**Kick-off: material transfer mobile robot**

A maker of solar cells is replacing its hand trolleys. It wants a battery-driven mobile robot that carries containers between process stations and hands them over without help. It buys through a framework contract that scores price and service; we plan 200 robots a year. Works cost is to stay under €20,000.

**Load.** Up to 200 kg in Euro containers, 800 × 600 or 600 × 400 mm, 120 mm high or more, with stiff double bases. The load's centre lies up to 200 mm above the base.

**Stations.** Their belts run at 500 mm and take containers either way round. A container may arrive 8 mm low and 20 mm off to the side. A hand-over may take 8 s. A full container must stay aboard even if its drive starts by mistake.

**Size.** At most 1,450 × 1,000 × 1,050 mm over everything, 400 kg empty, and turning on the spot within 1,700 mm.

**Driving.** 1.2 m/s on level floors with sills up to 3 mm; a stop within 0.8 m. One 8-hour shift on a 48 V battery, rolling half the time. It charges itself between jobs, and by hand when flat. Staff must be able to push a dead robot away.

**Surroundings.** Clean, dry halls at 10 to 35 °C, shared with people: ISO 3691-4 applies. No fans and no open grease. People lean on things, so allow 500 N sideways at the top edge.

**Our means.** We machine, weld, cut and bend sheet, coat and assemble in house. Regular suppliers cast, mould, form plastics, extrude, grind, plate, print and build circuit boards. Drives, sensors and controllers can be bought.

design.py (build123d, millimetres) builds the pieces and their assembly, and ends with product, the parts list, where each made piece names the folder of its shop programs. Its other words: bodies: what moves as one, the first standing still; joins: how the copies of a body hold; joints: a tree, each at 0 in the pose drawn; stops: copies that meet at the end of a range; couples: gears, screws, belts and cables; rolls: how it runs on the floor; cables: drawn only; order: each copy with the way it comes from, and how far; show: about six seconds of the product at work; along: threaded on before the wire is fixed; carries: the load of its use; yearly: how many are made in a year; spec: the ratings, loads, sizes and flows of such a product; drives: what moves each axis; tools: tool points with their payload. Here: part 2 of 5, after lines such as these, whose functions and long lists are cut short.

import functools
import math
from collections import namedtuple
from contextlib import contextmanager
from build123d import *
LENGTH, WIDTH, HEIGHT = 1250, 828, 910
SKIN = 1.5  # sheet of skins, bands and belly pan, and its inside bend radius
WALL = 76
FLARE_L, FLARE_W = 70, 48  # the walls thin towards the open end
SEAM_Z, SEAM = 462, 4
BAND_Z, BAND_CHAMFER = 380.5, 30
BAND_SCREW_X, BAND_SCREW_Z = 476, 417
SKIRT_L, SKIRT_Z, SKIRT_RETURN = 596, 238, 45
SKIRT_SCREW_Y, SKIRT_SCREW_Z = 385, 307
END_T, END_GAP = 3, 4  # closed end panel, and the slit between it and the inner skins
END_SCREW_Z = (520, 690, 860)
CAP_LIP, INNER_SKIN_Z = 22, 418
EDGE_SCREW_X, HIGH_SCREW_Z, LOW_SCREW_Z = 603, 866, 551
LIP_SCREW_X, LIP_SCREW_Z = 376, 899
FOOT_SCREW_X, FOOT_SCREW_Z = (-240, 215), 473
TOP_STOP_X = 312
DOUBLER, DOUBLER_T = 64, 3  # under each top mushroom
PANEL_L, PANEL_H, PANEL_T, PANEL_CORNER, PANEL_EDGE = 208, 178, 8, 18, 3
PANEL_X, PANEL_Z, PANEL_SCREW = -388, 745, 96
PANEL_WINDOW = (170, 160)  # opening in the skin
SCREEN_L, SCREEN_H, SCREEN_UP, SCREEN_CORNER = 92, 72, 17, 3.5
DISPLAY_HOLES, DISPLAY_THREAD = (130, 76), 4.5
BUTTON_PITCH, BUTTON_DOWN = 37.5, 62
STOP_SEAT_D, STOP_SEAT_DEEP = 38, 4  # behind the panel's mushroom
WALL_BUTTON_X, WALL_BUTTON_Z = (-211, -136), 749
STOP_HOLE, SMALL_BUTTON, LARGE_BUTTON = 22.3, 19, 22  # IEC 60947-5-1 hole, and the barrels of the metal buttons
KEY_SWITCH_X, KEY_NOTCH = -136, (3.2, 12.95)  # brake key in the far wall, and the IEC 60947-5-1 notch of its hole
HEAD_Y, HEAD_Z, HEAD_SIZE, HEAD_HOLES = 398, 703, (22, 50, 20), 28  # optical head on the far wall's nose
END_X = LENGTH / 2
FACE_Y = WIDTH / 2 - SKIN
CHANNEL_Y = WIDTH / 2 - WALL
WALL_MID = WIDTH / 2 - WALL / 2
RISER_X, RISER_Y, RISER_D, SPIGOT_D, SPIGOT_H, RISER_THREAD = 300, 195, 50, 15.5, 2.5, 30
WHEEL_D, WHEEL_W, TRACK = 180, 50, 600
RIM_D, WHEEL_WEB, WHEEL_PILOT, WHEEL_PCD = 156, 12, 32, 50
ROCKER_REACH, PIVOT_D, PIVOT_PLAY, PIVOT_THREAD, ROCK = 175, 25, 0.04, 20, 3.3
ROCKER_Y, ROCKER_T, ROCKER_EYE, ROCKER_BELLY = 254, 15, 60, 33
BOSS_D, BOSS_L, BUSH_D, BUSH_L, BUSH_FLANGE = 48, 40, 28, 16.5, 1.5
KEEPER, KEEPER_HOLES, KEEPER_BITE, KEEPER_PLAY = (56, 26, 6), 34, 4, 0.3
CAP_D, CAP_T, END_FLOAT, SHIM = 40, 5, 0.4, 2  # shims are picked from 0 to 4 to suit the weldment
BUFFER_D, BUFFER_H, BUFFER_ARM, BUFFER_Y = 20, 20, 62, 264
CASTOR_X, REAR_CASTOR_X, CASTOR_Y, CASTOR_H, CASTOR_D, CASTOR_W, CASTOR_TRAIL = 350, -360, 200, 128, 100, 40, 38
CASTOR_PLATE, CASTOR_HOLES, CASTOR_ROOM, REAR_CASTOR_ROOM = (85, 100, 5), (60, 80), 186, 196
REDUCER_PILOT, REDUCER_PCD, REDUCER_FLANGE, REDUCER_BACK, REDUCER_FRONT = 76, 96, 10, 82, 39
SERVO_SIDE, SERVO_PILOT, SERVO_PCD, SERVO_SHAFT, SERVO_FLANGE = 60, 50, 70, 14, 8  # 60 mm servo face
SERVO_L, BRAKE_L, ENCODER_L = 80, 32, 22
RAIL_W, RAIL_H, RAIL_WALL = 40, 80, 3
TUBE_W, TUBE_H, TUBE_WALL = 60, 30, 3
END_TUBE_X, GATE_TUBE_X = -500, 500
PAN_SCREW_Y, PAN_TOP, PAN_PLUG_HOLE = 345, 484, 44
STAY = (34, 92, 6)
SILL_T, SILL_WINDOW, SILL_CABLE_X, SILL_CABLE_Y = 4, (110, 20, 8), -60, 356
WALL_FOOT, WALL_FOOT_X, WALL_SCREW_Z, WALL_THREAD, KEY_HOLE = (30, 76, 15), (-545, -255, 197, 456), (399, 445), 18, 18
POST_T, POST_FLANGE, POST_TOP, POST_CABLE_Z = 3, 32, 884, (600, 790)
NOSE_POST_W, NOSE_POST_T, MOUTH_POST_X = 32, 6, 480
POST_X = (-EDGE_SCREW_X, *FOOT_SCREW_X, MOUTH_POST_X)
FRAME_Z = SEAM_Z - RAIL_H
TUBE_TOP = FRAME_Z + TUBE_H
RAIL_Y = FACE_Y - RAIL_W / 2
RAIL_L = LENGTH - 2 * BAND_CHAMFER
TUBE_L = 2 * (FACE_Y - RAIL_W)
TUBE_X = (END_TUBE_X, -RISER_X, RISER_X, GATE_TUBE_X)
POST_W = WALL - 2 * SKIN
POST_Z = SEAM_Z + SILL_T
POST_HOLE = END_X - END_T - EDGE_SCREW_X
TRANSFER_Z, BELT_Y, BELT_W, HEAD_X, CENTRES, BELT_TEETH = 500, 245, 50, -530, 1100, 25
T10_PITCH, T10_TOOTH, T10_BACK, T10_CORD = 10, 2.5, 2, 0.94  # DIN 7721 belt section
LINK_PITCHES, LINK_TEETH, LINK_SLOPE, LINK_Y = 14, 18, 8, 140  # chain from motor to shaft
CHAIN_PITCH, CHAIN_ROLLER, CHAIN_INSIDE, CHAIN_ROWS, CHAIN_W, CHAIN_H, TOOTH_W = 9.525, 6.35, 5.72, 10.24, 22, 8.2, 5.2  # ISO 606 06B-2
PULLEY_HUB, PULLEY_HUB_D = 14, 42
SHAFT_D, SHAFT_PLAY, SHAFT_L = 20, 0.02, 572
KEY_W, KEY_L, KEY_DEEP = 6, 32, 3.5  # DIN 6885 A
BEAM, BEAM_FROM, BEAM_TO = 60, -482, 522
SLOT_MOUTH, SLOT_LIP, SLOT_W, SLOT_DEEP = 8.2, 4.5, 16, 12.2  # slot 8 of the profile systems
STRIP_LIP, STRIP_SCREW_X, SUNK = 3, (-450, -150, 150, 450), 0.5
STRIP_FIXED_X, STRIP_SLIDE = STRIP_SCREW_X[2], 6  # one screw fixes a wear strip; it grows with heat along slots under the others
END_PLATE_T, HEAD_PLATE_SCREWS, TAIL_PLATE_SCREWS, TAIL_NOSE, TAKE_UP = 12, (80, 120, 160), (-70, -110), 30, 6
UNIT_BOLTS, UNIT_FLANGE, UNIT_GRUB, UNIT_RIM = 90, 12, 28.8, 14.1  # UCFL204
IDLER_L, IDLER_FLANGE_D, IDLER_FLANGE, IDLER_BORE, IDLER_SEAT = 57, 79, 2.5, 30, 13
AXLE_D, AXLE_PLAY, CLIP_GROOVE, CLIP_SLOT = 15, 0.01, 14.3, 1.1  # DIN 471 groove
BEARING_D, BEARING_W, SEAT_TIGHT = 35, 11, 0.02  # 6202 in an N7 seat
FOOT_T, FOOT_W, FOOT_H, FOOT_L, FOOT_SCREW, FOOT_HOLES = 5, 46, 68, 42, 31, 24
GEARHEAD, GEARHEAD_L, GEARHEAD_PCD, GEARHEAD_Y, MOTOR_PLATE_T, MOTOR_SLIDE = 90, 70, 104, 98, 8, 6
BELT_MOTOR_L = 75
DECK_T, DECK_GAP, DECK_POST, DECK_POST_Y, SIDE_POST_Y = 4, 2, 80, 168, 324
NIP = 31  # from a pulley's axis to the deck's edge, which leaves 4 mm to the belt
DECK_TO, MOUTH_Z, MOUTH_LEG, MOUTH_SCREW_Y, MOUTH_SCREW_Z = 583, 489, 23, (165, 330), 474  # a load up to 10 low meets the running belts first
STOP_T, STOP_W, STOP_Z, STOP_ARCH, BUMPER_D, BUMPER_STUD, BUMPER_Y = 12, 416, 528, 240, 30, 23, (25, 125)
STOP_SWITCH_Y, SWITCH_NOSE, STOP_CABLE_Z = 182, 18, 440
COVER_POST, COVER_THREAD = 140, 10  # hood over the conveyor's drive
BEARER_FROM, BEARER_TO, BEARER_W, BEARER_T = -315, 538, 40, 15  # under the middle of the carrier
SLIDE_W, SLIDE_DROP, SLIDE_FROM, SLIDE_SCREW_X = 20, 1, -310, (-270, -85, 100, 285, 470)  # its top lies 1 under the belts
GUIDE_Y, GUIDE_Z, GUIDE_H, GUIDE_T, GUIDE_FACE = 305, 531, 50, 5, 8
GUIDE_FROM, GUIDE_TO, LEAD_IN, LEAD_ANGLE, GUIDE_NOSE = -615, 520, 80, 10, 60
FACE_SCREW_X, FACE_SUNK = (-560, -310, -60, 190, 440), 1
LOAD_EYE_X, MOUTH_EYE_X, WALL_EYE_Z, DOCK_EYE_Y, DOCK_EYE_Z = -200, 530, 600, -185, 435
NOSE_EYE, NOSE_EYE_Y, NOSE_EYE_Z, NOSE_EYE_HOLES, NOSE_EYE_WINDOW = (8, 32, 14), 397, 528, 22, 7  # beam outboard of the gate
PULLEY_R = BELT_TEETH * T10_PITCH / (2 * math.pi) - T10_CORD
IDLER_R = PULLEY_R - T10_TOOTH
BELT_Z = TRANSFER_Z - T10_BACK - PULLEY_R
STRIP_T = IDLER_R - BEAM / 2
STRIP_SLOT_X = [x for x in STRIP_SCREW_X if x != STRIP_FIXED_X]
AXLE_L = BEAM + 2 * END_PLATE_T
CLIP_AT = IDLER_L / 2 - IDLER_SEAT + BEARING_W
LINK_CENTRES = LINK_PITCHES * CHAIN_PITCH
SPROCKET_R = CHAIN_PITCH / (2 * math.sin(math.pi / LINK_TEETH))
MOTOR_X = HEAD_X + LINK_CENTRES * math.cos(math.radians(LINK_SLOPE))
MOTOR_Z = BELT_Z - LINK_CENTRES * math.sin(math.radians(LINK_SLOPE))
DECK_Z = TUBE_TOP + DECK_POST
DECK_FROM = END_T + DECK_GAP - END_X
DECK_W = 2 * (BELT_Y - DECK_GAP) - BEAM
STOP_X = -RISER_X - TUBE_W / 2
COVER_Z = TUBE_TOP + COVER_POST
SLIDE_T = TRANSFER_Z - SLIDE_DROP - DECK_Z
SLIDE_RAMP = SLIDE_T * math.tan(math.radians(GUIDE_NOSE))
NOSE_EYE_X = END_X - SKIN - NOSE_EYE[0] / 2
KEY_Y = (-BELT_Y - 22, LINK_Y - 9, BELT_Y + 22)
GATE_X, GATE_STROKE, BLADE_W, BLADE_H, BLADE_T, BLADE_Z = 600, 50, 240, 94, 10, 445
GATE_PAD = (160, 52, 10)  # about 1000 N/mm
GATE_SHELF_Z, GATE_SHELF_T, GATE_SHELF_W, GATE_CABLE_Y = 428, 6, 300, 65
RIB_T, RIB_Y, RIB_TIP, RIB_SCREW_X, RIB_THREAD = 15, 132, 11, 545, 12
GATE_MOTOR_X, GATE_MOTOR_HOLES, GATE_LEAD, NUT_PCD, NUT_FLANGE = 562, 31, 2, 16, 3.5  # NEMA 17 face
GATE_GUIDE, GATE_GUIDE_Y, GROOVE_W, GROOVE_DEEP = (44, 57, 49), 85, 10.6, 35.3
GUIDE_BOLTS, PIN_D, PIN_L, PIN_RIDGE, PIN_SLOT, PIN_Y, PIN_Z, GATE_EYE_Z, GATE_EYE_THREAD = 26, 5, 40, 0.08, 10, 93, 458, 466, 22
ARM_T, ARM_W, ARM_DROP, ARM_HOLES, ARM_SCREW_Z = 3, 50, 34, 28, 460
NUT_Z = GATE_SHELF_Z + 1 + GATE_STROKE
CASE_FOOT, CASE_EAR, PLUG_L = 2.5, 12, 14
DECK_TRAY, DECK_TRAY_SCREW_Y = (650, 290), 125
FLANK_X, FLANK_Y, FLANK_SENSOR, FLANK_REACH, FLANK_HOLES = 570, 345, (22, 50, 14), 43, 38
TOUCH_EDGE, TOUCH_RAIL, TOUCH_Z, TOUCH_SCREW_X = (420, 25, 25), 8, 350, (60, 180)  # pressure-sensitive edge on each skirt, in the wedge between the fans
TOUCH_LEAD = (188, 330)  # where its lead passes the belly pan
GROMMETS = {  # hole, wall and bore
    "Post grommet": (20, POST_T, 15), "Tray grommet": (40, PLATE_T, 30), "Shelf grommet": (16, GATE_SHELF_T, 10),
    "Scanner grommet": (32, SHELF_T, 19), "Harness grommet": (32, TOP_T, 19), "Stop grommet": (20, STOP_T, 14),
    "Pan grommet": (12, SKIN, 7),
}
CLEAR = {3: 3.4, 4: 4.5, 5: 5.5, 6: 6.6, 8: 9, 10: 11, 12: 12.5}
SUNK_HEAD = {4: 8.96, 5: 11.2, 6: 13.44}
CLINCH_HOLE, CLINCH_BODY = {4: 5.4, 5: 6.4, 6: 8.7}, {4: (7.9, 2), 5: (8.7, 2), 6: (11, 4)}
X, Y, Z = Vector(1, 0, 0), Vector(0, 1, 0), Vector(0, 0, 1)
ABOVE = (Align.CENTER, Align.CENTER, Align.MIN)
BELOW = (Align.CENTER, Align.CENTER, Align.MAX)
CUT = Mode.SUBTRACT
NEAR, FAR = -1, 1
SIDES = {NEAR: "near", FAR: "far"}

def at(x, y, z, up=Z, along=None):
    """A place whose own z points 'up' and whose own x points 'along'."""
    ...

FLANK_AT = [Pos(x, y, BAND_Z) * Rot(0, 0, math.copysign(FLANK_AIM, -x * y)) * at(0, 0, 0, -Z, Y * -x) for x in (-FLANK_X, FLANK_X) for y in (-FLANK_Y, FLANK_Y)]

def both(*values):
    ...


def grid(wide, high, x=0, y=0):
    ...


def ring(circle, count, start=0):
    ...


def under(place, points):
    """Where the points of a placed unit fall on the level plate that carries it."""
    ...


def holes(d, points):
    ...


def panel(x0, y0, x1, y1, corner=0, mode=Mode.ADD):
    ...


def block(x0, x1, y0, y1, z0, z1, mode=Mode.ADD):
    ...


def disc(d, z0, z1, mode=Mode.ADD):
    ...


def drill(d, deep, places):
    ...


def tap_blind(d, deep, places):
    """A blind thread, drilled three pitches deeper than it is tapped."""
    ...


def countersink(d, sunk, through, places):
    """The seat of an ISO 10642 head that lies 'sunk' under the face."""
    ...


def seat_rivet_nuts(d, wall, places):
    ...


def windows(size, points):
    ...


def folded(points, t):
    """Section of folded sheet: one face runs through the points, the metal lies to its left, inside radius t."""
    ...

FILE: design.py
def make_keeper_plate():
    with BuildPart() as keeper:
        with BuildSketch():
            RectangleRounded(*KEEPER[:2], 3)
            holes(6, [(x, 0) for x in both(KEEPER_HOLES / 2)])
        extrude(amount=KEEPER[2])
    return keeper.part


def make_pivot_cap():
    with BuildPart() as cap:
        disc(CAP_D, 0, CAP_T)
        disc(CLEAR[10], 0, CAP_T, CUT)
    return cap.part


# ================================================================ module frame, one weldment
def tube_section(wide, high, wall):
    with BuildSketch() as section:
        RectangleRounded(wide, high, 2 * wall)
        RectangleRounded(wide - 2 * wall, high - 2 * wall, wall, mode=CUT)
    return section.sketch


def make_side_rail():
    with BuildPart() as rail:
        extrude(Plane.YZ * tube_section(RAIL_W, RAIL_H, RAIL_WALL), RAIL_L / 2, both=True)
        feet = [(x, z - FRAME_Z - RAIL_H / 2) for x in WALL_FOOT_X for z in WALL_SCREW_Z]
        drill(CLEAR[8], RAIL_WALL, [at(x, -RAIL_W / 2, z, -Y) for x, z in feet])
        drill(KEY_HOLE, RAIL_WALL, [at(x, RAIL_W / 2, z, Y) for x, z in feet])  # lets screw, washer and key in; the band hides it
        seat_rivet_nuts(5, RAIL_WALL, [at(x, RAIL_W / 2, BAND_SCREW_Z - FRAME_Z - RAIL_H / 2, Y) for x in both(BAND_SCREW_X)])
    return rail.part


def make_near_side_rail():
    with BuildPart() as rail:
        mirror(make_side_rail(), Plane.XZ)
    return rail.part


POST_NUTS = [(0, y) for y in both(DECK_POST_Y, SIDE_POST_Y)]
FOOT_NUTS = grid(FOOT_HOLES, 2 * (BELT_Y + BEAM / 2 + FOOT_SCREW))
TRAY_NUTS = [(0, y) for y in both(DECK_TRAY_SCREW_Y)]


def make_cross_tube():
    """Carries four deck posts, a post of the bearer and two belly pan screws."""
    with BuildPart() as tube:
        extrude(Plane.XZ * tube_section(TUBE_W, TUBE_H, TUBE_WALL), TUBE_L / 2, both=True)
        seat_rivet_nuts(4, TUBE_WALL, [(*p, TUBE_H / 2) for p in POST_NUTS])
        seat_rivet_nuts(6, TUBE_WALL, [(0, 0, TUBE_H / 2)])
        seat_rivet_nuts(5, TUBE_WALL, [at(0, y, -TUBE_H / 2, -Z) for y in both(PAN_SCREW_Y)])
    return tube.part


def make_riser_tube():
    with BuildPart() as tube:
        add(make_cross_tube())
        seat_rivet_nuts(6, TUBE_WALL, [(*p, TUBE_H / 2) for p in FOOT_NUTS + TRAY_NUTS])
        drill(25, TUBE_WALL, [(0, y, TUBE_H / 2) for y in both(RISER_Y)])  # lets screw, washer and key in
        drill(SPIGOT_D + 0.5, TUBE_WALL, [at(0, y, -TUBE_H / 2, -Z) for y in both(RISER_Y)])
    return tube.part


def make_beam_lug():
    with BuildPart() as lug:
        with BuildSketch() as outline:
            panel(-FOOT_W / 2, 0, FOOT_W / 2, FOOT_H)
            fillet(outline.vertices().group_by(Axis.Y)[-1], 8)
            holes(CLEAR[8], [(0, BELT_Z - TUBE_TOP)])
        extrude(amount=FOOT_T / 2, both=True)
    return lug.part


def make_motor_plate():
    """About the gear motor's shaft; it bridges two cross tubes, and its slots tighten the chain."""
    x0, x1, low = END_TUBE_X + TUBE_W / 2 - MOTOR_X, -RISER_X - TUBE_W / 2 - MOTOR_X, FRAME_Z + 4 - MOTOR_Z
    with BuildPart() as plate:
        with BuildSketch():
            Polygon((x0, low), (x1, low), (x1, 49), (-55, 49), (x0, TUBE_TOP - MOTOR_Z), align=None)
            SlotCenterToCenter(MOTOR_SLIDE, 41, mode=CUT)
            with Locations(*ring(GEARHEAD_PCD, 4, 45)):
                SlotCenterToCenter(MOTOR_SLIDE, CLEAR[8], mode=CUT)
        extrude(amount=MOTOR_PLATE_T / 2, both=True)
    return plate.part


def make_skirt_stay():
    wide, long, t = STAY
    with BuildPart() as stay:
        with BuildSketch(Plane.XZ) as outline:
            panel(-wide / 2, -long, wide / 2, 0)
            fillet(outline.vertices().group_by(Axis.Y)[0], 5)
            holes(5, [(SKIRT_SCREW_Y - RAIL_Y, SKIRT_SCREW_Z - FRAME_Z)])
        extrude(amount=t / 2, both=True)
    return stay.part


def make_belly_pan():
    """Closes the module from below and turns up as the sill of the open end."""
    section = [(-RAIL_L / 2, 0), (RAIL_L / 2 + 2, 0), (END_X, BAND_CHAMFER), (END_X, PAN_TOP - BAND_Z)]  # the fold clears the rails' ends
    with BuildPart() as pan:
        extrude(Plane.XZ * folded(section, SKIN), FACE_Y - 0.5, both=True)
        for s in SIDES:
            block(END_X - 5, END_X, s * (CHANNEL_Y + FLARE_W - 3), s * FACE_Y, INNER_SKIN_Z - 1 - BAND_Z, PAN_TOP, CUT)  # walls' noses
            for x in both(SKIRT_L / 2 - 4):
                block(x - 12, x + 12, s * (WIDTH / 2 - SKIRT_RETURN - 2), s * FACE_Y, 0, SKIN, CUT)  # skirt stays
        drill(RISER_D + 6, SKIN, [(x, y, SKIN) for x, y in grid(2 * RISER_X, 2 * RISER_Y)])
        drill(PAN_PLUG_HOLE, SKIN, [(0, 0, SKIN)])
        drill(GROMMETS["Pan grommet"][0], SKIN, [(TOUCH_LEAD[0], y, SKIN) for y in both(TOUCH_LEAD[1])])
        for place in FLANK_AT:
            drill(9, SKIN, [(*p, SKIN) for p in under(place, [(0, 0)])])
            drill(CLINCH_HOLE[4], SKIN, [(*p, SKIN) for p in under(place, [(u, 0) for u in both(FLANK_HOLES / 2)])])
        drill(CLEAR[5], SKIN, [(x, y, SKIN) for x in TUBE_X for y in both(PAN_SCREW_Y)])
        drill(CLEAR[12], SKIN, [at(END_X, DOCK_EYE_Y, DOCK_EYE_Z - BAND_Z, X)])
        drill(CLINCH_HOLE[4], SKIN, [at(END_X, y, MOUTH_SCREW_Z - BAND_Z, X) for y in both(*MOUTH_SCREW_Y)])
        drill(9, SKIN, [at(END_X, y + v, BELT_Z - BAND_Z, X) for y in both(BELT_Y) for v in both((BEAM + END_PLATE_T) / 2)])  # for the key that tensions the belts
    return pan.part


# ================================================================ walls and their skins
def make_wall_sill():
    """Under a wall, with +y outward; turned over for the other side."""
    half, nose = POST_W / 2, END_X - SKIN
    with BuildPart() as sill:
        with BuildSketch():
            Polygon((END_T - END_X, -half), (END_X - FLARE_L - 2, -half), (nose, FLARE_W + 1 - half), (nose, half), (END_T - END_X, half), align=None)
            windows(SILL_WINDOW, [(SILL_CABLE_X, SILL_CABLE_Y - WALL_MID)])
        extrude(amount=SILL_T / 2, both=True)
    return sill.part


def make_wall_foot():
    """Welded under the sill; two screws draw it to the side rail's inner face. Origin: the top of that edge."""
    deep, high, t = WALL_FOOT
    with BuildPart() as foot:
        with BuildSketch(Plane.XZ) as outline:
            panel(-deep, -high, 0, 0)
            chamfer(outline.vertices().group_by(Axis.Y)[0], 3)
        extrude(amount=t / 2, both=True)
        tap_blind(8, WALL_THREAD, [at(0, 0, z - SEAM_Z, X) for z in WALL_SCREW_Z])
    return foot.part


def make_wall_post():
    """A channel with holes for clinch nuts in both flanges, so that one piece serves all eight places."""
    half, t = POST_W / 2, POST_T
    with BuildPart() as post:
        extrude(folded([(POST_FLANGE, half), (0, half), (0, -half), (POST_FLANGE, -half)], t), POST_TOP - POST_Z, dir=Z)
        for d, z in ((4, FOOT_SCREW_Z), (5, GUIDE_Z), (4, LOW_SCREW_Z), (5, HIGH_SCREW_Z)):
            drill(CLINCH_HOLE[d], t, [at(POST_HOLE, s * half, z - POST_Z, Y * s) for s in SIDES])
        drill(CLINCH_HOLE[5], t, [at(0, 0, z - POST_Z, -X) for z in END_SCREW_Z])
        drill(GROMMETS["Post grommet"][0], t, [at(0, 0, z - POST_Z, -X) for z in POST_CABLE_Z])
    return post.part


def make_nose_post():
    edge = END_X - SKIN - EDGE_SCREW_X
    with BuildPart() as post:
        with BuildSketch(Plane.XZ):
            panel(edge - NOSE_POST_W, 0, edge, POST_TOP - POST_Z)
            holes(4, [(0, LOW_SCREW_Z - POST_Z)])
            holes(5, [(0, HIGH_SCREW_Z - POST_Z)])
        extrude(amount=NOSE_POST_T / 2, both=True)
    return post.part


def make_stop_doubler():
    """Spot-welded under the cap, where a hand strikes the mushroom."""
    with BuildPart() as doubler:
        with BuildSketch():
            RectangleRounded(DOUBLER, DOUBLER, 5)
            holes(STOP_HOLE + 0.5, [(0, 0)])
        extrude(amount=DOUBLER_T)
    return doubler.part


def flare_at(x):
    return FLARE_W * (x - END_X + FLARE_L) / FLARE_L


def inner_skin(side):
    """Inner face, cap, lip, flare and nose of a wall from one blank. Origin: the middle of its top edge; +y is outward."""
    deep, low, knee = WALL - SKIN, INNER_SKIN_Z - HEIGHT, END_X - FLARE_L
    fold = knee - 2 * SKIN * math.tan(math.atan2(FLARE_W, FLARE_L) / 2)  # where the flare's bend begins
    with BuildPart() as skin:
        section = folded([(deep, -CAP_LIP), (deep, 0), (0, 0), (0, low)], SKIN)
        extrude(Plane.YZ.offset(END_X) * section, LENGTH - END_T - END_GAP, dir=-X)
        with BuildSketch():  # the cap follows the flare
            Polygon((fold, 0), (END_X, 0), (END_X, FLARE_W), (knee + 2 * SKIN * FLARE_L / FLARE_W, 2 * SKIN), (fold, 2 * SKIN), align=None)
        extrude(amount=low, mode=CUT)
        flare = folded([(fold - 1, 0), (knee, 0), (END_X, FLARE_W), (END_X, deep - 2 * SKIN)], SKIN)
        extrude(Pos(0, 0, low) * flare, -low - SKIN - 0.5, dir=Z)
        block(fold - 2, fold, 0, 2 * SKIN, -3 * SKIN, 0, CUT)  # relief where the two bends meet
        drill(STOP_HOLE, SKIN, [(-side * TOP_STOP_X, WALL / 2, 0)])
        drill(CLINCH_HOLE[5], SKIN, [at(0, deep, LIP_SCREW_Z - HEIGHT, Y)])
        drill(CLEAR[6], SKIN, [at(x, 0, GUIDE_Z - HEIGHT, -Y) for x in POST_X])  # the guide's screws pass to the posts
        drill(CLINCH_HOLE[4], SKIN, [at(x, deep, LIP_SCREW_Z - HEIGHT, Y) for x in both(LIP_SCREW_X)])
        drill(CLEAR[12], SKIN, [at(MOUTH_EYE_X, 0, WALL_EYE_Z - HEIGHT, -Y)])
        facing = Vector(FLARE_W, -FLARE_L).normalized()
        window = NOSE_EYE_X + facing.X * SKIN / 2
        drill(NOSE_EYE_WINDOW, SKIN, [at(window, flare_at(window), NOSE_EYE_Z - HEIGHT, facing, Z)])
        drill(CLEAR[4], SKIN, [at(END_X, NOSE_EYE_Y - CHANNEL_Y, NOSE_EYE_Z + v - HEIGHT, X) for v in both(NOSE_EYE_HOLES / 2)])
    return skin.part


def make_near_inner_skin():
    with BuildPart() as skin:
        mirror(inner_skin(NEAR), Plane.XZ)
    return skin.part


def make_far_inner_skin():
    with BuildPart() as skin:
        add(inner_skin(FAR))
        drill(CLEAR[12], SKIN, [at(LOAD_EYE_X, 0, WALL_EYE_Z - HEIGHT, -Y)])
        drill(CLINCH_HOLE[4], SKIN, [at(END_X, HEAD_Y - CHANNEL_Y, HEAD_Z + v - HEIGHT, X) for v in both(HEAD_HOLES / 2)])
        drill(9, SKIN, [at(END_X, HEAD_Y - CHANNEL_Y, HEAD_Z - HEIGHT, X)])
    return skin.part


BRIGHT_SKIN_SCREWS = [(x, HIGH_SCREW_Z) for x in both(EDGE_SCREW_X)] + [(0, LIP_SCREW_Z)]
DARK_SKIN_SCREWS = [(x, LOW_SCREW_Z) for x in both(EDGE_SCREW_X)] + [(x, LIP_SCREW_Z) for x in both(LIP_SCREW_X)] + [(x, FOOT_SCREW_Z) for x in FOOT_SCREW_X]


def outer_skin():
    with BuildPart() as skin:
        with BuildSketch(Plane((0, -SEAM_Z, 0))):  # heights count from the floor
            panel(-END_X, SEAM_Z + SEAM / 2, END_X, HEIGHT, 1.5)
            holes(CLEAR[5], BRIGHT_SKIN_SCREWS)
            holes(CLEAR[4], DARK_SKIN_SCREWS)
        extrude(amount=SKIN / 2, both=True)
    return skin.part


def make_far_outer_skin():
    with BuildPart() as skin:
        add(outer_skin())
        with BuildSketch(Plane((KEY_SWITCH_X, WALL_BUTTON_Z - SEAM_Z, 0))):
            Circle(STOP_HOLE / 2)
            panel(-KEY_NOTCH[0] / 2, 0, KEY_NOTCH[0] / 2, KEY_NOTCH[1])
        extrude(amount=SKIN, both=True, mode=CUT)
    return skin.part


def make_near_outer_skin():
    with BuildPart() as skin:
        add(outer_skin())
        with BuildSketch(Plane((0, -SEAM_Z, 0))):
            with Locations((PANEL_X, PANEL_Z)):
                RectangleRounded(*PANEL_WINDOW, 6)
                with GridLocations(2 * PANEL_SCREW, 0, 2, 1):
                    Circle(CLINCH_HOLE[5] / 2)
            with Locations(*[(x, WALL_BUTTON_Z) for x in WALL_BUTTON_X]):
                Circle(LARGE_BUTTON / 2 + 0.1)
        extrude(amount=SKIN, both=True, mode=CUT)
    return skin.part


def make_skirt_band():
    """One T-shaped blank. Origin: the middle of the band's lower edge, on its face; +y is inward."""
    half, top, cut = SKIRT_L / 2, SEAM_Z - SEAM / 2 - BAND_Z, BAND_CHAMFER
    with BuildPart() as band:
        with BuildSketch(Plane.XZ):
            Polygon((cut - END_X, 0), (END_X - cut, 0), (END_X, cut), (END_X, top), (-END_X, top), (-END_X, cut), align=None)
        extrude(amount=-SKIN)
        extrude(folded([(-half, SKIRT_RETURN), (-half, 0), (half, 0), (half, SKIRT_RETURN)], SKIN), BAND_Z - SKIRT_Z, dir=-Z)
        for s in SIDES:
            block(s * (half - 2 * SKIN - 1), s * half, 0, SKIRT_RETURN, -SKIN, 0, CUT)  # bend relief
            drill(CLEAR[5], SKIN, [at(s * half, WIDTH / 2 - SKIRT_SCREW_Y, SKIRT_SCREW_Z - BAND_Z, X * s), at(s * BAND_SCREW_X, 0, BAND_SCREW_Z - BAND_Z, -Y)])
        drill(CLEAR[4], SKIN, [at(x, 0, TOUCH_Z - BAND_Z, -Y) for x in both(*TOUCH_SCREW_X)])
        drill(9, SKIN, [at(0, 0, TOUCH_Z - BAND_Z, -Y)])  # the pressure-sensitive edge's lead
    return band.part


def make_end_panel():
    knee = BAND_Z + BAND_CHAMFER - HEIGHT
    with BuildPart() as sheet:
        extrude(Plane.XZ * folded([(0, 0), (0, knee), (BAND_CHAMFER - 3, knee - BAND_CHAMFER + 3)], END_T), FACE_Y - 0.5, both=True)
        drill(CLEAR[5], END_T, [at(0, y, z - HEIGHT, -X) for y in both(WALL_MID) for z in END_SCREW_Z])
    return sheet.part


PANEL_BUTTONS = [((k - 1.5) * BUTTON_PITCH, -BUTTON_DOWN) for k in range(4)]


def make_control_panel():
    with BuildPart() as bezel:
        with BuildSketch():
            RectangleRounded(PANEL_L, PANEL_H, PANEL_CORNER)
        extrude(amount=PANEL_T)
        fillet(bezel.edges().group_by(Axis.Z)[-1], PANEL_EDGE)
        with BuildSketch():
            with Locations((0, SCREEN_UP)):
                RectangleRounded(SCREEN_L, SCREEN_H, SCREEN_CORNER)
        extrude(amount=PANEL_T, mode=CUT)
        drill(CLEAR[5], PANEL_T, [(x, 0, PANEL_T) for x in both(PANEL_SCREW)])
        drill(STOP_HOLE, PANEL_T, [(*PANEL_BUTTONS[0], PANEL_T)])
        drill(SMALL_BUTTON + 0.2, PANEL_T, [(*p, PANEL_T) for p in PANEL_BUTTONS[1:]])
        drill(STOP_SEAT_D, STOP_SEAT_DEEP, [at(*PANEL_BUTTONS[0], 0, -Z)])
        tap_blind(3, DISPLAY_THREAD, [at(*p, 0, -Z) for p in grid(*DISPLAY_HOLES, 0, SCREEN_UP)])
    return bezel.part


# ================================================================ conveyor
def beam_section():
    half = BEAM / 2
    with BuildSketch() as section:
        RectangleRounded(BEAM, BEAM, 3)
        with BuildSketch(mode=CUT) as void:
            Rectangle(BEAM - 2 * SLOT_LIP, BEAM - 15)
            for s in SIDES:
                panel(s * (half - SLOT_DEEP - 4), -SLOT_W / 2 - 4, s * half, SLOT_W / 2 + 4, mode=CUT)
            fillet(void.vertices(), 3)
        for s in SIDES:
            panel(s * (half - SLOT_DEEP), -SLOT_W / 2, s * (half - SLOT_LIP), SLOT_W / 2, 1, CUT)
            panel(s * (half - SLOT_DEEP), -SLOT_MOUTH / 2, s * half, SLOT_MOUTH / 2, mode=CUT)
    return section.sketch


def make_belt_beam():
    with BuildPart() as beam:
        extrude(Plane.YZ * beam_section(), (BEAM_TO - BEAM_FROM) / 2, both=True)
        drill(5, 10, [(x, 0, BEAM / 2) for x in STRIP_SCREW_X])
    return beam.part


STRIP_MOUTH = SUNK_HEAD[5] + 2 * SUNK

def strip_section():
    with BuildSketch() as section:
        panel(-BEAM / 2, 0, BEAM / 2, STRIP_T + STRIP_LIP)
        panel(-BELT_W / 2 - 1, STRIP_T, BELT_W / 2 + 1, BEAM, mode=CUT)  # the lips keep the belt on its track
    return section.sketch


def make_wear_strip():
    with BuildPart() as strip:
        extrude(Plane.YZ * strip_section(), (BEAM_TO - BEAM_FROM) / 2, both=True)
        countersink(5, SUNK, STRIP_T, [(STRIP_FIXED_X, 0, STRIP_T)])
        for wide, deep, taper in ((STRIP_MOUTH, (STRIP_MOUTH - 5) / 2, 45), (CLEAR[5], STRIP_T, 0)):  # countersunk slots
            with BuildSketch(*[Plane((x, 0, STRIP_T)) for x in STRIP_SLOT_X]):
                SlotCenterToCenter(STRIP_SLIDE, wide)
            extrude(amount=-deep, taper=taper, mode=CUT)
    return strip.part


def make_beam_foot():
    with BuildPart() as foot:
        extrude(Plane.XZ * folded([(0, FOOT_H), (0, 0), (FOOT_L, 0)], FOOT_T), FOOT_W / 2, both=True)
        drill(CLEAR[8], FOOT_T, [at(0, 0, BELT_Z - TUBE_TOP, -X)])
        drill(CLEAR[6], FOOT_T, [(FOOT_SCREW, y, FOOT_T) for y in both(FOOT_HOLES / 2)])
    return foot.part


def make_head_plate():
    with BuildPart() as plate:
        with BuildSketch():
            panel(-UNIT_BOLTS / 2 - 16, -BEAM / 2, HEAD_PLATE_SCREWS[-1] + 20, BEAM / 2, 8)
            holes(SHAFT_D + 16, [(0, 0)])
            holes(10, [(x, 0) for x in both(UNIT_BOLTS / 2)])
            holes(CLEAR[8], [(x, 0) for x in HEAD_PLATE_SCREWS])
        extrude(amount=END_PLATE_T)
    return plate.part


def make_tail_plate():
    with BuildPart() as plate:
        with BuildSketch():
            panel(TAIL_PLATE_SCREWS[1] - 20, -25, TAIL_NOSE, 25, 8)
            SlotCenterToCenter(2 * TAKE_UP, AXLE_D + 0.3, mode=CUT)
            holes(CLEAR[8], [(x, 0) for x in TAIL_PLATE_SCREWS])
        extrude(amount=END_PLATE_T)
        drill(CLEAR[6], TAIL_NOSE, [at(TAIL_NOSE, 0, END_PLATE_T / 2, X)])  # tension screw
    return plate.part


def make_drive_shaft():
    with BuildPart() as shaft:
        Cylinder((SHAFT_D - SHAFT_PLAY) / 2, SHAFT_L)
        chamfer(shaft.edges().filter_by(GeomType.CIRCLE), 1)
        with BuildSketch(*[Plane((SHAFT_D / 2 - KEY_DEEP, 0, z), Z, X) for z in KEY_Y]):
            SlotOverall(KEY_L + 0.2, KEY_W)
        extrude(amount=KEY_W, mode=CUT)
    return shaft.part


def make_idler():
    half = IDLER_L / 2
    with BuildPart() as idler:
        disc(2 * IDLER_R, -half, half)
        for s in SIDES:
            disc(IDLER_FLANGE_D, s * half, s * (half - IDLER_FLANGE))
            disc(BEARING_D - SEAT_TIGHT, s * half, s * (half - IDLER_SEAT), CUT)
        disc(IDLER_BORE, -half, half, CUT)
        ends = idler.edges().filter_by(GeomType.CIRCLE).group_by(Axis.Z)
        chamfer(ends[0] + ends[-1], 0.5)
    return idler.part


def make_idler_axle():
    with BuildPart() as axle:
        Cylinder((AXLE_D - AXLE_PLAY) / 2, AXLE_L)
        chamfer(axle.edges().filter_by(GeomType.CIRCLE), 0.5)
        for s in SIDES:
            disc(AXLE_D, s * CLIP_AT, s * (CLIP_AT + CLIP_SLOT), CUT)
            disc(CLIP_GROOVE, s * CLIP_AT, s * (CLIP_AT + CLIP_SLOT))
        drill(6, AXLE_D, [at(AXLE_D / 2, 0, z, X) for z in both((BEAM + END_PLATE_T) / 2)])
    return axle.part


def make_end_stop():
    """Welded to the back of the rear riser tube, astride the gear motor. Origin: the middle of its row of bumpers."""
    top = COVER_Z - STOP_Z
    with BuildPart() as stop:
        with BuildSketch() as outline:
            panel(-STOP_W / 2, FRAME_Z + 9 - STOP_Z, STOP_W / 2, top)
            fillet(outline.vertices().group_by(Axis.Y)[-1], 4)
            panel(-STOP_ARCH / 2, -STOP_Z, STOP_ARCH / 2, DECK_Z - STOP_Z, 10, CUT)
            holes(CLEAR[8], [(y, 0) for y in both(*BUMPER_Y)])
            holes(CLEAR[12], [(y, 0) for y in both(STOP_SWITCH_Y)])
            holes(GROMMETS["Stop grommet"][0], [(y, STOP_CABLE_Z - STOP_Z) for y in both(STOP_SWITCH_Y)])
        extrude(amount=-STOP_T)
        tap_blind(4, COVER_THREAD, [at(y, top, -STOP_T / 2, Y) for y in both(DECK_POST_Y)])
    return stop.part


COVER_SCREWS = [(x, y) for x in (END_TUBE_X - STOP_X, -STOP_T / 2) for y in both(DECK_POST_Y)]


def make_stop_cover():
    """A hood behind the end stop, over gear motor, chain and bearings. Origin: its underside, over the stop's face."""
    half, hem = DECK_W / 2, DECK_Z + DECK_GAP - COVER_Z
    with BuildPart() as cover:
        extrude(Plane.YZ * folded([(half, hem), (half, SKIN), (-half, SKIN), (-half, hem)], SKIN), STOP_X - DECK_FROM, dir=-X)
        drill(CLEAR[5], SKIN, [(*p, SKIN) for p in COVER_SCREWS])  # M4, with play for the weldment
    return cover.part


def make_middle_bearer():
    """Stands on three cross tubes, and carries the slide rail and the middle of the deck. Origin: its top face."""
    with BuildPart() as bearer:
        block(BEARER_FROM, BEARER_TO, -BEARER_W / 2, BEARER_W / 2, -BEARER_T, 0)
        countersink(6, SUNK, BEARER_T, [(x, 0) for x in TUBE_X[1:]])
        drill(5, BEARER_T, [(x, 0) for x in SLIDE_SCREW_X])
    return bearer.part


def make_slide_rail():
    """Takes a carrier's floor once it sags, 3 above the deck; its nose is a ramp."""
    with BuildPart() as rail:
        with BuildSketch(Plane.XZ):
            Polygon((SLIDE_FROM, 0), (BEARER_TO, 0), (BEARER_TO - SLIDE_RAMP, SLIDE_T), (SLIDE_FROM, SLIDE_T), align=None)
        extrude(amount=SLIDE_W / 2, both=True)
        countersink(5, FACE_SUNK, SLIDE_T, [(x, 0, SLIDE_T) for x in SLIDE_SCREW_X])
    return rail.part


BELT_WINDOW = (CENTRES + 2 * NIP, BEAM + 2 * DECK_GAP, 3)


def make_deck():
    """Between the belts, from the end stop to the gate."""
    with BuildPart() as deck:
        with BuildSketch():
            panel(STOP_X + DECK_GAP, -DECK_W / 2, DECK_TO, DECK_W / 2, 3)
            panel(SLIDE_FROM - DECK_GAP, -SLIDE_W / 2 - DECK_GAP, BEARER_TO + DECK_GAP, SLIDE_W / 2 + DECK_GAP, 3, CUT)
        extrude(amount=DECK_T)
        countersink(4, 0, DECK_T, [(x, y, DECK_T) for x in TUBE_X[1:] for y in both(DECK_POST_Y)])
    return deck.part


def make_far_side_deck():
    """It reaches in behind the head pulley, and so guards its nip."""
    inner, wall = BELT_Y - BEAM / 2 + DECK_GAP - SIDE_POST_Y, CHANNEL_Y - DECK_GAP - SIDE_POST_Y
    with BuildPart() as cover:
        with BuildSketch() as outline:
            Polygon((DECK_FROM, inner), (DECK_TO, inner), (DECK_TO, wall + flare_at(DECK_TO)), (END_X - FLARE_L, wall), (DECK_FROM, wall), align=None)
            fillet(outline.vertices(), 3)
            windows(BELT_WINDOW, [(HEAD_X + CENTRES / 2, BELT_Y - SIDE_POST_Y)])
        extrude(amount=DECK_T)
        countersink(4, 0, DECK_T, [(x, 0, DECK_T) for x in TUBE_X])
    return cover.part


def make_near_side_deck():
    with BuildPart() as cover:
        mirror(make_far_side_deck(), Plane.XZ)
    return cover.part


def make_mouth_plate():
    """Closes the open end a step below the decks, round the gate and the belts' noses. Origin: its top face, over the belly pan's lip."""
    back, wall, gate = DECK_TO - END_X, CHANNEL_Y - DECK_GAP, GATE_X - END_X
    half = wall + flare_at(END_X - 10)
    with BuildPart() as plate:
        extrude(Plane.XZ * folded([(SKIN, -MOUTH_LEG), (SKIN, 0), (back, 0)], SKIN), half, both=True)
        with BuildSketch():
            panel(-FLARE_L, -GATE_PAD[0] / 2 - DECK_GAP, gate, GATE_PAD[0] / 2 + DECK_GAP)
            panel(gate - BLADE_T / 2 - DECK_GAP, -BLADE_W / 2 - DECK_GAP, gate + BLADE_T / 2 + DECK_GAP, BLADE_W / 2 + DECK_GAP, 2)
            with Locations(*[(HEAD_X + CENTRES / 2 - END_X + DECK_GAP, y) for y in both(BELT_Y)]):
                RectangleRounded(*BELT_WINDOW)
            for s in SIDES:
                Polygon(*[(back, s * (wall + flare_at(DECK_TO))), (-10, s * half), (back, s * half)][::s], align=None)
        extrude(amount=-SKIN, mode=CUT)
        drill(CLEAR[4], SKIN, [at(SKIN, y, MOUTH_SCREW_Z - MOUTH_Z, X) for y in both(*MOUTH_SCREW_Y)])
    return plate.part


def make_guide_rail():
    lead = math.radians(LEAD_ANGLE)
    with BuildPart() as rail:
        extrude(folded([(GUIDE_FROM, 0), (GUIDE_TO, 0), (GUIDE_TO + LEAD_IN * math.cos(lead), LEAD_IN * math.sin(lead))], GUIDE_T), GUIDE_H / 2, both=True)
        countersink(5, SUNK, GUIDE_T, [at(x, 0, 0, -Y) for x in POST_X])
        drill(5, GUIDE_T, [at(x, 0, 0, -Y) for x in FACE_SCREW_X])
    return rail.part


def make_guide_face():
    ramp = GUIDE_FACE * math.tan(math.radians(GUIDE_NOSE))
    with BuildPart() as face:
        with BuildSketch():
            Polygon((GUIDE_FROM, -GUIDE_FACE), (GUIDE_TO - 1 - ramp, -GUIDE_FACE), (GUIDE_TO - 1, 0), (GUIDE_FROM, 0), align=None)
        extrude(amount=GUIDE_H / 2, both=True)
        countersink(5, FACE_SUNK, GUIDE_FACE, [at(x, -GUIDE_FACE, 0, -Y) for x in FACE_SCREW_X])
    return face.part


# ================================================================ gate
def make_gate_rib():
    """Welded over the first cross tube, about whose middle it is drawn; a pair carries the gate's shelf and guides."""
    half, top, tip = TUBE_H / 2, GATE_SHELF_Z - GATE_SHELF_T - FRAME_Z - TUBE_H / 2, GATE_X + GATE_GUIDE[0] / 2 - GATE_TUBE_X
    back, front = 2 * TUBE_WALL - TUBE_W / 2, TUBE_W / 2
    with BuildPart() as rib:
        with BuildSketch(Plane.XZ):
            Polygon((back, half), (front, half), (front, 4 - half), (tip - 24, 4 - half), (tip, top - RIB_TIP), (tip, top), (back, top), align=None)
        extrude(amount=RIB_T / 2, both=True)
        tap_blind(6, RIB_THREAD, [(RIB_SCREW_X - GATE_TUBE_X, 0, top)])
        tap_blind(8, RIB_THREAD, [(GATE_X + u - GATE_TUBE_X, 0, top) for u in both(GUIDE_BOLTS / 2)])
    return rib.part


def make_gate_shelf():
    """Origin: its top face, under the blade."""
    motor = GATE_MOTOR_X - GATE_X
    with BuildPart() as plate:
        with BuildSketch():
            panel(GATE_TUBE_X + TUBE_W / 2 - GATE_X, -GATE_SHELF_W / 2, GATE_GUIDE[0] / 2, GATE_SHELF_W / 2, 5)
            windows((BLADE_T + 4, BLADE_W + 4, 3), [(0, 0)])  # blade, arm and screw heads sink through here
            panel(-BLADE_T / 2 - 10, -ARM_W / 2 - 4, 0, ARM_W / 2 + 4, 3, CUT)
            holes(22.3, [(motor, 0)])
            holes(GROMMETS["Shelf grommet"][0], [(motor, GATE_CABLE_Y)])
            holes(CLEAR[3], grid(GATE_MOTOR_HOLES, GATE_MOTOR_HOLES, motor))
            holes(CLEAR[8], grid(GUIDE_BOLTS, 2 * RIB_Y))
            holes(CLEAR[6], [(RIB_SCREW_X - GATE_X, y) for y in both(RIB_Y)])
        extrude(amount=-GATE_SHELF_T)
    return plate.part


def make_gate_guide():
    """The blade runs dry in its groove, on hard anodising sealed with PTFE. Origin: the foot of the groove's mouth; +y is outward."""
    wide, deep, high = GATE_GUIDE
    with BuildPart() as guide:
        with BuildSketch():
            panel(-wide / 2, 0, wide / 2, deep)
            panel(-GROOVE_W / 2, 0, GROOVE_W / 2, GROOVE_DEEP, mode=CUT)
            holes(CLEAR[8], [(x, RIB_Y - GATE_GUIDE_Y) for x in both(GUIDE_BOLTS / 2)])
        extrude(amount=high)
        drill(PIN_D, wide, [at(wide / 2, PIN_Y - GATE_GUIDE_Y, PIN_Z - GATE_SHELF_Z, X)])
        eye = at(0, deep, GATE_EYE_Z - GATE_SHELF_Z, Y)  # M12 x 1 for the sensor
        drill(12, GATE_EYE_THREAD, [eye])
        drill(11, GATE_EYE_THREAD + 2, [eye])
        with Locations(eye * Pos(0, 0, -GATE_EYE_THREAD - 2)):  # the drill's point
            Cone(0, 5.5, 3.3, align=BELOW, mode=CUT)
    return guide.part


def make_gate_blade():
    with BuildPart() as blade:
        with BuildSketch():
            panel(-BLADE_W / 2, 0, BLADE_W / 2, BLADE_H, 3)
            with Locations(*[(y, PIN_Z - BLADE_Z + GATE_STROKE / 2) for y in both(PIN_Y)]):
                RectangleRounded(PIN_SLOT, GATE_STROKE + PIN_D + 0.2, PIN_D / 2, mode=CUT)
            for s, lift in ((NEAR, 0), (FAR, GATE_STROKE)):  # one sensor sees its notch when shut, the other when open
                with Locations((s * BLADE_W / 2, GATE_EYE_Z - BLADE_Z + lift)):
                    RectangleRounded(8, 14, 2.5, mode=CUT)
            holes(5, [(y, ARM_SCREW_Z - BLADE_Z) for y in both(ARM_HOLES / 2)])
        extrude(amount=BLADE_T / 2, both=True)
    return blade.part


def make_gate_pad():
    with BuildPart() as pad:
        with BuildSketch():
            RectangleRounded(*GATE_PAD[:2], 3)
        extrude(amount=GATE_PAD[2])
    return pad.part


def make_gate_arm():
    """Origin: where it lies on the nut's flange."""
    t, reach = ARM_T, GATE_X - BLADE_T / 2 - GATE_MOTOR_X
    with BuildPart() as arm:
        extrude(Plane.XZ * folded([(reach, t - ARM_DROP), (reach, t), (-15, t)], t), ARM_W / 2, both=True)
        drill(10.5, t, [(0, 0, t)])
        drill(CLEAR[3], t, [(*p, t) for p in ring(NUT_PCD, 4)])
        drill(CLEAR[5], t, [at(reach, y, ARM_SCREW_Z - NUT_Z - NUT_FLANGE, X) for y in both(ARM_HOLES / 2)])
    return arm.part


# ================================================================ bought: wheel drives, to catalogue sizes
HUB_SCREW = at(3, 10.3, 10, X)  # draws the reducer's slit hub shut on the motor's shaft


def make_reducer_housing():
    """Origin: the flange's face on the rocker; the wheel lies at +z."""
    with BuildPart() as housing:
        with BuildSketch(Plane.XY.offset(-REDUCER_BACK)):
            RectangleRounded(SERVO_SIDE + 2, SERVO_SIDE + 2, 6)
        extrude(amount=18)
        disc(REDUCER_PILOT - 0.04, 18 - REDUCER_BACK, 26)
        chamfer(housing.edges().sort_by(Axis.Z)[-1], 1)
        disc(REDUCER_PCD + 16, -REDUCER_FLANGE, 0)
        drill(CLEAR[8], REDUCER_FLANGE, ring(REDUCER_PCD, 6, 30))
        disc(62, -22, 26, CUT)  # bearings and seal
        disc(58, -62, -22, CUT)  # ring gear of both stages
        disc(32, -REDUCER_BACK, -62, CUT)
        disc(SERVO_PILOT, -REDUCER_BACK, 4 - REDUCER_BACK, CUT)
        drill(5, 12, [at(*p, -REDUCER_BACK, -Z) for p in ring(SERVO_PCD, 4, 45)])
        drill(8, SERVO_SIDE / 2, [Pos(SERVO_SIDE / 2, 0, -REDUCER_BACK) * HUB_SCREW])  # for the key that tightens the hub
    return housing.part


def make_reducer_output():
    with BuildPart() as output:
        disc(56, -42, -24)  # planet carrier of the second stage
        disc(34.94, -24, 27)
        disc(WHEEL_PCD + 16, 27, REDUCER_FRONT)
        disc(WHEEL_PILOT - 0.04, REDUCER_FRONT, REDUCER_FRONT + 6)
        chamfer(output.edges().sort_by(Axis.Z)[-1], 1)
        drill(8, 12, [(*p, REDUCER_FRONT) for p in ring(WHEEL_PCD, 6)])
    return output.part


def make_reducer_input():
    with BuildPart() as sun:
        disc(28, 5, 26)  # clamping hub
        disc(12, 26, 39.5)  # sun pinion
        disc(SERVO_SHAFT, 5, 24, CUT)
        block(-0.5, 0.5, 0, 15, 5, 26, CUT)
        drill(4, 15, [HUB_SCREW])
        drill(CLEAR[4], 3, [HUB_SCREW])
        drill(7.2, 12, [HUB_SCREW * Pos(0, 0, 12)])
    return sun.part


def plain_ring(bore, outside, wide, recess=0):
    with BuildPart() as race:
        disc(outside, 0, wide)
        if recess:  # shields or lip lie deeper than the rims
            with BuildSketch(Plane.XY, Plane.XY.offset(wide - recess)):
                Circle(outside / 2 - 2.5)
                Circle(bore / 2 + 2.5, mode=CUT)
            extrude(amount=recess, mode=CUT)
        disc(bore, 0, wide, CUT)
    return race.part


def make_output_bearing():
    return plain_ring(35, 62, 14, 0.6)


def make_output_seal():
    with BuildPart() as seal:
        with BuildSketch(Plane.XZ):  # 35 x 62 x 7; the lip is drawn as moulded, 0.4 into the shaft
            Polygon((31, 0), (31, 7), (18.5, 7), (18.5, 4), (17.1, 2), (17.1, 1.5), (18, 0.5), (19.5, 0.5), (20, 5.5), (29, 5.5), (29, 0), align=None)
        revolve(axis=Axis.Z)
    return seal.part


def servo_can(long, room):
    """A length of the servo's body under z = 0, fluted for the flange screws, with the gland of its flying lead at +x."""
    with BuildPart() as can:
        with BuildSketch():
            RectangleRounded(SERVO_SIDE, SERVO_SIDE, 6)
            holes(17, ring(SERVO_PCD + 5, 4, 45))
        extrude(amount=-long)
        disc(room, -4, 4 - long, CUT)
        with Locations(at(SERVO_SIDE / 2, 0, -long / 2, X)):
            Cylinder(7, PLUG_L, align=ABOVE)
    return can.part


def make_wheel_stator():
    with BuildPart() as stator:
        add(servo_can(SERVO_L, 35))
        with BuildSketch():
            RectangleRounded(SERVO_SIDE, SERVO_SIDE, 6)
            holes(CLEAR[5], ring(SERVO_PCD, 4, 45))
        extrude(amount=-SERVO_FLANGE)
        disc(SERVO_PILOT - 0.04, 0, 3)
        disc(SERVO_SHAFT + 0.06, -SERVO_L, 3, CUT)
    return stator.part


def make_wheel_rotor():
    with BuildPart() as rotor:
        disc(SERVO_SHAFT, -SERVO_L - BRAKE_L - 10, 23)
        disc(34, 8 - SERVO_L, -12)  # magnets
        disc(42, -SERVO_L - 14, -SERVO_L - 9)  # brake disc
        disc(30, -SERVO_L - BRAKE_L - 12, -SERVO_L - BRAKE_L - 10)  # code disc
    return rotor.part


def make_wheel_brake():
    with BuildPart() as brake:
        add(servo_can(BRAKE_L, 46))
        disc(46, -15, 4 - BRAKE_L)  # coil and armature
        disc(SERVO_SHAFT + 1, -BRAKE_L, 0, CUT)
    return brake.part


def make_wheel_encoder():
    with BuildPart() as encoder:
        add(servo_can(ENCODER_L, 40))
        disc(SERVO_SHAFT + 1, -5, 0, CUT)
    return encoder.part


WEB_FROM = ROCKER_Y + REDUCER_FRONT - TRACK / 2  # the wheel's web, from the middle of its tread


def make_wheel_hub():
    with BuildPart() as hub:
        Cylinder(RIM_D / 2, WHEEL_W)
        Cylinder(RIM_D / 2 - 8, WHEEL_W, mode=CUT)
        with BuildSketch(Plane.XY.offset(WEB_FROM)):
            Circle(RIM_D / 2 - 4)
            holes(WHEEL_PILOT, [(0, 0)])
            holes(CLEAR[8], ring(WHEEL_PCD, 6))
            holes(24, ring(104, 6, 30))
        extrude(amount=WHEEL_WEB)
    return hub.part


def make_wheel_tyre():
    with BuildPart() as tyre:
        Cylinder(WHEEL_D / 2, WHEEL_W)
        fillet(tyre.edges().filter_by(GeomType.CIRCLE), 3)
        Cylinder(RIM_D / 2, WHEEL_W, mode=CUT)
    return tyre.part


def make_pivot_bush():
    with BuildPart() as bush:
        disc(BUSH_D, BUSH_FLANGE - BUSH_L, 0)
        chamfer(bush.edges().sort_by(Axis.Z)[0], 0.5)
        disc(35, 0, BUSH_FLANGE)
        disc(PIVOT_D, -BUSH_L, BUSH_FLANGE, CUT)
    return bush.part


def make_buffer_stud(d, thread_d, long):
    with BuildPart() as stud:
        disc(d, 0, 2)
        disc(thread_d, -long, 0)
    return stud.part


def make_buffer_rubber(d):
    with BuildPart() as rubber:
        disc(d, 2, BUFFER_H)
        fillet(rubber.edges().sort_by(Axis.Z)[-1], 2)
    return rubber.part


def make_castor_plate():
    with BuildPart() as plate:
        with BuildSketch():
            RectangleRounded(*CASTOR_PLATE[:2], 7.5)
            holes(CLEAR[8], grid(*CASTOR_HOLES))
        extrude(amount=-CASTOR_PLATE[2])
        with Locations((0, 0, -CASTOR_PLATE[2])):  # upper ball race
            Cone(29.5, 23, 4.9, align=BELOW)
        disc(16, -19.2, -3)  # king pin, riveted under the fork
        disc(24, -22.5, -19.2)
    return plate.part


def make_castor_fork():
    crown, axle, half = -CASTOR_PLATE[2] - 10, CASTOR_D / 2 - CASTOR_H, CASTOR_W / 2 + 6
    with BuildPart() as fork:
        extrude(Plane.YZ * folded([(half, -CASTOR_H), (half, crown), (-half, crown), (-half, -CASTOR_H)], 4), CASTOR_D, both=True)
        with BuildSketch(Plane.XZ) as cheek:
            Polygon((-CASTOR_TRAIL - 17, axle - 13), (-CASTOR_TRAIL + 8, axle - 13), (32, crown - 10), (32, crown), (-32, crown), align=None)
            fillet(cheek.vertices().group_by(Axis.Y)[0], 10)
        extrude(amount=CASTOR_D, both=True, mode=Mode.INTERSECT)
        with Locations((0, 0, crown)):  # lower ball race
            Cone(32, 29.5, 5, align=ABOVE)
        disc(16.1, crown - 5, 0, CUT)
        with Locations(at(-CASTOR_TRAIL, 0, axle, Y)):
            Cylinder(6, 2 * half)
        with BuildSketch(*[Plane(at(-CASTOR_TRAIL, s * half, axle, Y * s)) for s in SIDES]):  # bolt head and nut
            RegularPolygon(9, 6, major_radius=False)
        extrude(amount=6.5)
    return fork.part


def make_castor_wheel():
    with BuildPart() as wheel:
        Cylinder(CASTOR_D / 2, CASTOR_W)
        fillet(wheel.edges().filter_by(GeomType.CIRCLE), 5)
        for s in SIDES:
            disc(66, s * 6.5, s * CASTOR_W, CUT)
        Cylinder(11, 43.6)
        Cylinder(6.05, 44, mode=CUT)
    return wheel.part


# ================================================================ bought: conveyor and gate
def toothed_belt(teeth, centres, wide):
    """A T10 belt round two like pulleys, at the origin and at x = centres."""
    r, half_turn = teeth * T10_PITCH / (2 * math.pi), teeth * T10_PITCH / 2

    def point(along, deep):
        lap, along = divmod(along, centres + half_turn)
        turn = max(along - centres, 0) / r
        x, y = min(along, centres) + (r - deep) * math.sin(turn), (r - deep) * math.cos(turn)
        return (centres - x, -y) if lap else (x, y)

    tooth = [(-2.65, T10_CORD), (-1.75, T10_CORD + T10_TOOTH), (1.75, T10_CORD + T10_TOOTH), (2.65, T10_CORD)]
    count = teeth + round(2 * centres / T10_PITCH)
    inside = Wire.make_polygon([point((k + 0.5) * T10_PITCH + u, deep) for k in range(count) for u, deep in tooth])
    with BuildSketch() as back:
        with Locations((centres / 2, 0)):
            SlotCenterToCenter(centres, 2 * (r - T10_CORD + T10_BACK))
    with BuildPart() as belt:
        extrude(Pos(0, 0, -wide / 2) * Face(back.wire(), [inside]), wide, dir=Z)
    return belt.part


def pulley_screw(wide):
    """How far the set screw lies from the middle of the belt or chain."""
    return wide / 2 + 1 + PULLEY_HUB / 2


def keyed_hub(wide):
    """For a wheel about the origin: the hub lies at -z, keyway and set screw at +y."""
    disc(PULLEY_HUB_D, -pulley_screw(wide) - PULLEY_HUB / 2, wide / 4)
    disc(SHAFT_D, -2 * wide, wide, CUT)
    block(-KEY_W / 2, KEY_W / 2, 0, SHAFT_D / 2 + 2.8, -2 * wide, wide, CUT)
    drill(6, PULLEY_HUB_D / 2, [at(0, PULLEY_HUB_D / 2, -pulley_screw(wide), Y)])


def make_conveyor_belt():
    return toothed_belt(BELT_TEETH, CENTRES, BELT_W)


def make_drive_chain():
    """Round sprockets at the origin and at +x; its link plates are drawn as bands"""
    bow = ring(2 * SPROCKET_R, LINK_TEETH, 90)[:LINK_TEETH // 2]
    half_loop = bow + [(k * CHAIN_PITCH, -SPROCKET_R) for k in range(LINK_PITCHES)]
    with BuildPart() as chain:
        with BuildSketch():
            with Locations((LINK_CENTRES / 2, 0)):
                SlotCenterToCenter(LINK_CENTRES, 2 * SPROCKET_R + CHAIN_H)
                SlotCenterToCenter(LINK_CENTRES, 2 * SPROCKET_R - CHAIN_H, mode=CUT)
        extrude(amount=CHAIN_W / 2, both=True)
        with Locations(*[(0, 0, z) for z in both(CHAIN_ROWS / 2)]):
            Box(4 * LINK_CENTRES, LINK_CENTRES, CHAIN_INSIDE, mode=CUT)
        with Locations(*half_loop, *[(LINK_CENTRES - x, -y) for x, y in half_loop]):
            Cylinder(CHAIN_ROLLER / 2, CHAIN_W)
    return chain.part


def make_head_pulley():
    """It has no flanges: the strip's lips and the idler track the belt."""
    with BuildPart() as pulley:
        with BuildSketch():
            Circle(PULLEY_R)
            with PolarLocations(PULLEY_R, BELT_TEETH, 90 + 180 / BELT_TEETH):
                Polygon((0.3, 3.4), (-2.7, 2), (-2.7, -2), (0.3, -3.4), align=None, mode=CUT)
        extrude(amount=BELT_W / 2 + 1, both=True)
        keyed_hub(BELT_W)
    return pulley.part


def make_drive_sprocket():
    seat = CHAIN_ROLLER / 2 + 0.05
    with BuildPart() as sprocket:
        with BuildSketch(*[Plane.XY.offset(z) for z in both(CHAIN_ROWS / 2)]):
            Circle(SPROCKET_R + 1.7)
            with PolarLocations(SPROCKET_R, LINK_TEETH, 90 + LINK_SLOPE):
                Circle(seat, mode=CUT)
                Polygon((3, seat + 1.6), (-1.5, seat - 0.5), (-1.5, 0.5 - seat), (3, -seat - 1.6), align=None, mode=CUT)
        extrude(amount=TOOTH_W / 2, both=True)
        keyed_hub(CHAIN_W)
    return sprocket.part


def make_key():
    with BuildPart() as key:
        with BuildSketch():
            SlotOverall(KEY_L, KEY_W)
        extrude(amount=KEY_W)
    return key.part


def make_flange_bearing_housing():
    with BuildPart() as housing:
        with BuildSketch() as oval:
            Polygon((-72.5, 0), (0, -33), (72.5, 0), (0, 33), align=None)
            fillet([v for v in oval.vertices() if abs(v.X) > 70], 11.4)
            fillet([v for v in oval.vertices() if abs(v.Y) > 32], 30)
            holes(12, [(x, 0) for x in both(UNIT_BOLTS / 2)])
        extrude(amount=UNIT_FLANGE)
        disc(56, UNIT_FLANGE, 25.5)
        with Locations(Rot(0, 0, 50) * at(26, 0, 19, X)):  # grease nipple
            Cylinder(3, 10, align=ABOVE)
        disc(42, 22.5, 26, CUT)
        disc(28.3, 0, 26, CUT)
    return housing.part


GRUBS = [Rot(0, 0, a) * at(0, UNIT_RIM, UNIT_GRUB, Y) for a in both(60)]


def make_flange_bearing_ring():
    with BuildPart() as race:
        disc(2 * UNIT_RIM, 2.3, 33.3)
        disc(SHAFT_D, 0, 34, CUT)
        drill(6, 8, GRUBS)
    return race.part


def make_idler_bearing_outer():
    return plain_ring(21.5, BEARING_D, BEARING_W, 0.5)


def make_idler_bearing_inner():
    return plain_ring(AXLE_D, 21.4, BEARING_W)


def make_circlip():
    with BuildPart() as clip:
        with BuildSketch():
            with Locations((0, 0.4)):
                Circle(CLIP_GROOVE / 2 + 1.8)
            panel(-5, -10.5, 5, -5, 1)
            Circle(CLIP_GROOVE / 2, mode=CUT)
            panel(-1.65, -12, 1.65, 0, mode=CUT)
            holes(1.7, [(x, -8.5) for x in both(3.3)])
        extrude(amount=1)
    return clip.part


def make_belt_gearhead():
    with BuildPart() as head:
        with BuildSketch():
            RectangleRounded(GEARHEAD, GEARHEAD, 8)
        extrude(amount=-GEARHEAD_L)
        disc(40, 0, 5)
        disc(SHAFT_D + 0.04, -30, 5, CUT)
        drill(8, 18, ring(GEARHEAD_PCD, 4, 45))
    return head.part


def make_belt_gearhead_shaft():
    with BuildPart() as shaft:
        disc(SHAFT_D - SHAFT_PLAY, -29.8, 52)
        chamfer(shaft.edges().sort_by(Axis.Z)[-1], 1)
        with BuildSketch(Plane((SHAFT_D / 2 - KEY_DEEP, 0, KEY_Y[1] - GEARHEAD_Y), Z, X)):
            SlotOverall(KEY_L + 0.2, KEY_W)
        extrude(amount=KEY_W, mode=CUT)
    return shaft.part


def make_belt_motor():
    with BuildPart() as motor:
        with BuildSketch():
            Circle(GEARHEAD / 2 - 1)
            with PolarLocations(GEARHEAD / 2, 20):  # cooling ribs
                Rectangle(10, 6, mode=CUT)
        extrude(amount=-BELT_MOTOR_L)
        block(-54, -36, -12, 12, -72, -42)  # plug of phases and Hall sensors
    return motor.part


def make_belt_brake():
    with BuildPart() as brake:
        disc(76, -40, 0)
        fillet(brake.edges().sort_by(Axis.Z)[0], 5)
    return brake.part


def make_gate_motor():
    with BuildPart() as motor:
        Box(42, 42, 39, align=BELOW)
        chamfer(motor.edges().filter_by(Axis.Z), 4)
        disc(22, 0, 2)
        disc(8.06, -36, 2, CUT)
        drill(3, 5, grid(GATE_MOTOR_HOLES, GATE_MOTOR_HOLES))
        block(-8, 8, 21, 28, -30, -20)  # plug
    return motor.part


def make_gate_screw():
    with BuildPart() as screw:
        disc(8, -35.8, 67)
    return screw.part


def make_gate_nut():
    with BuildPart() as nut:
        disc(22, 0, NUT_FLANGE)
        disc(10.2, 0, 10)
        disc(8.1, 0, 10, CUT)
        drill(3, NUT_FLANGE, [(*p, NUT_FLANGE) for p in ring(NUT_PCD, 4)])
    return nut.part
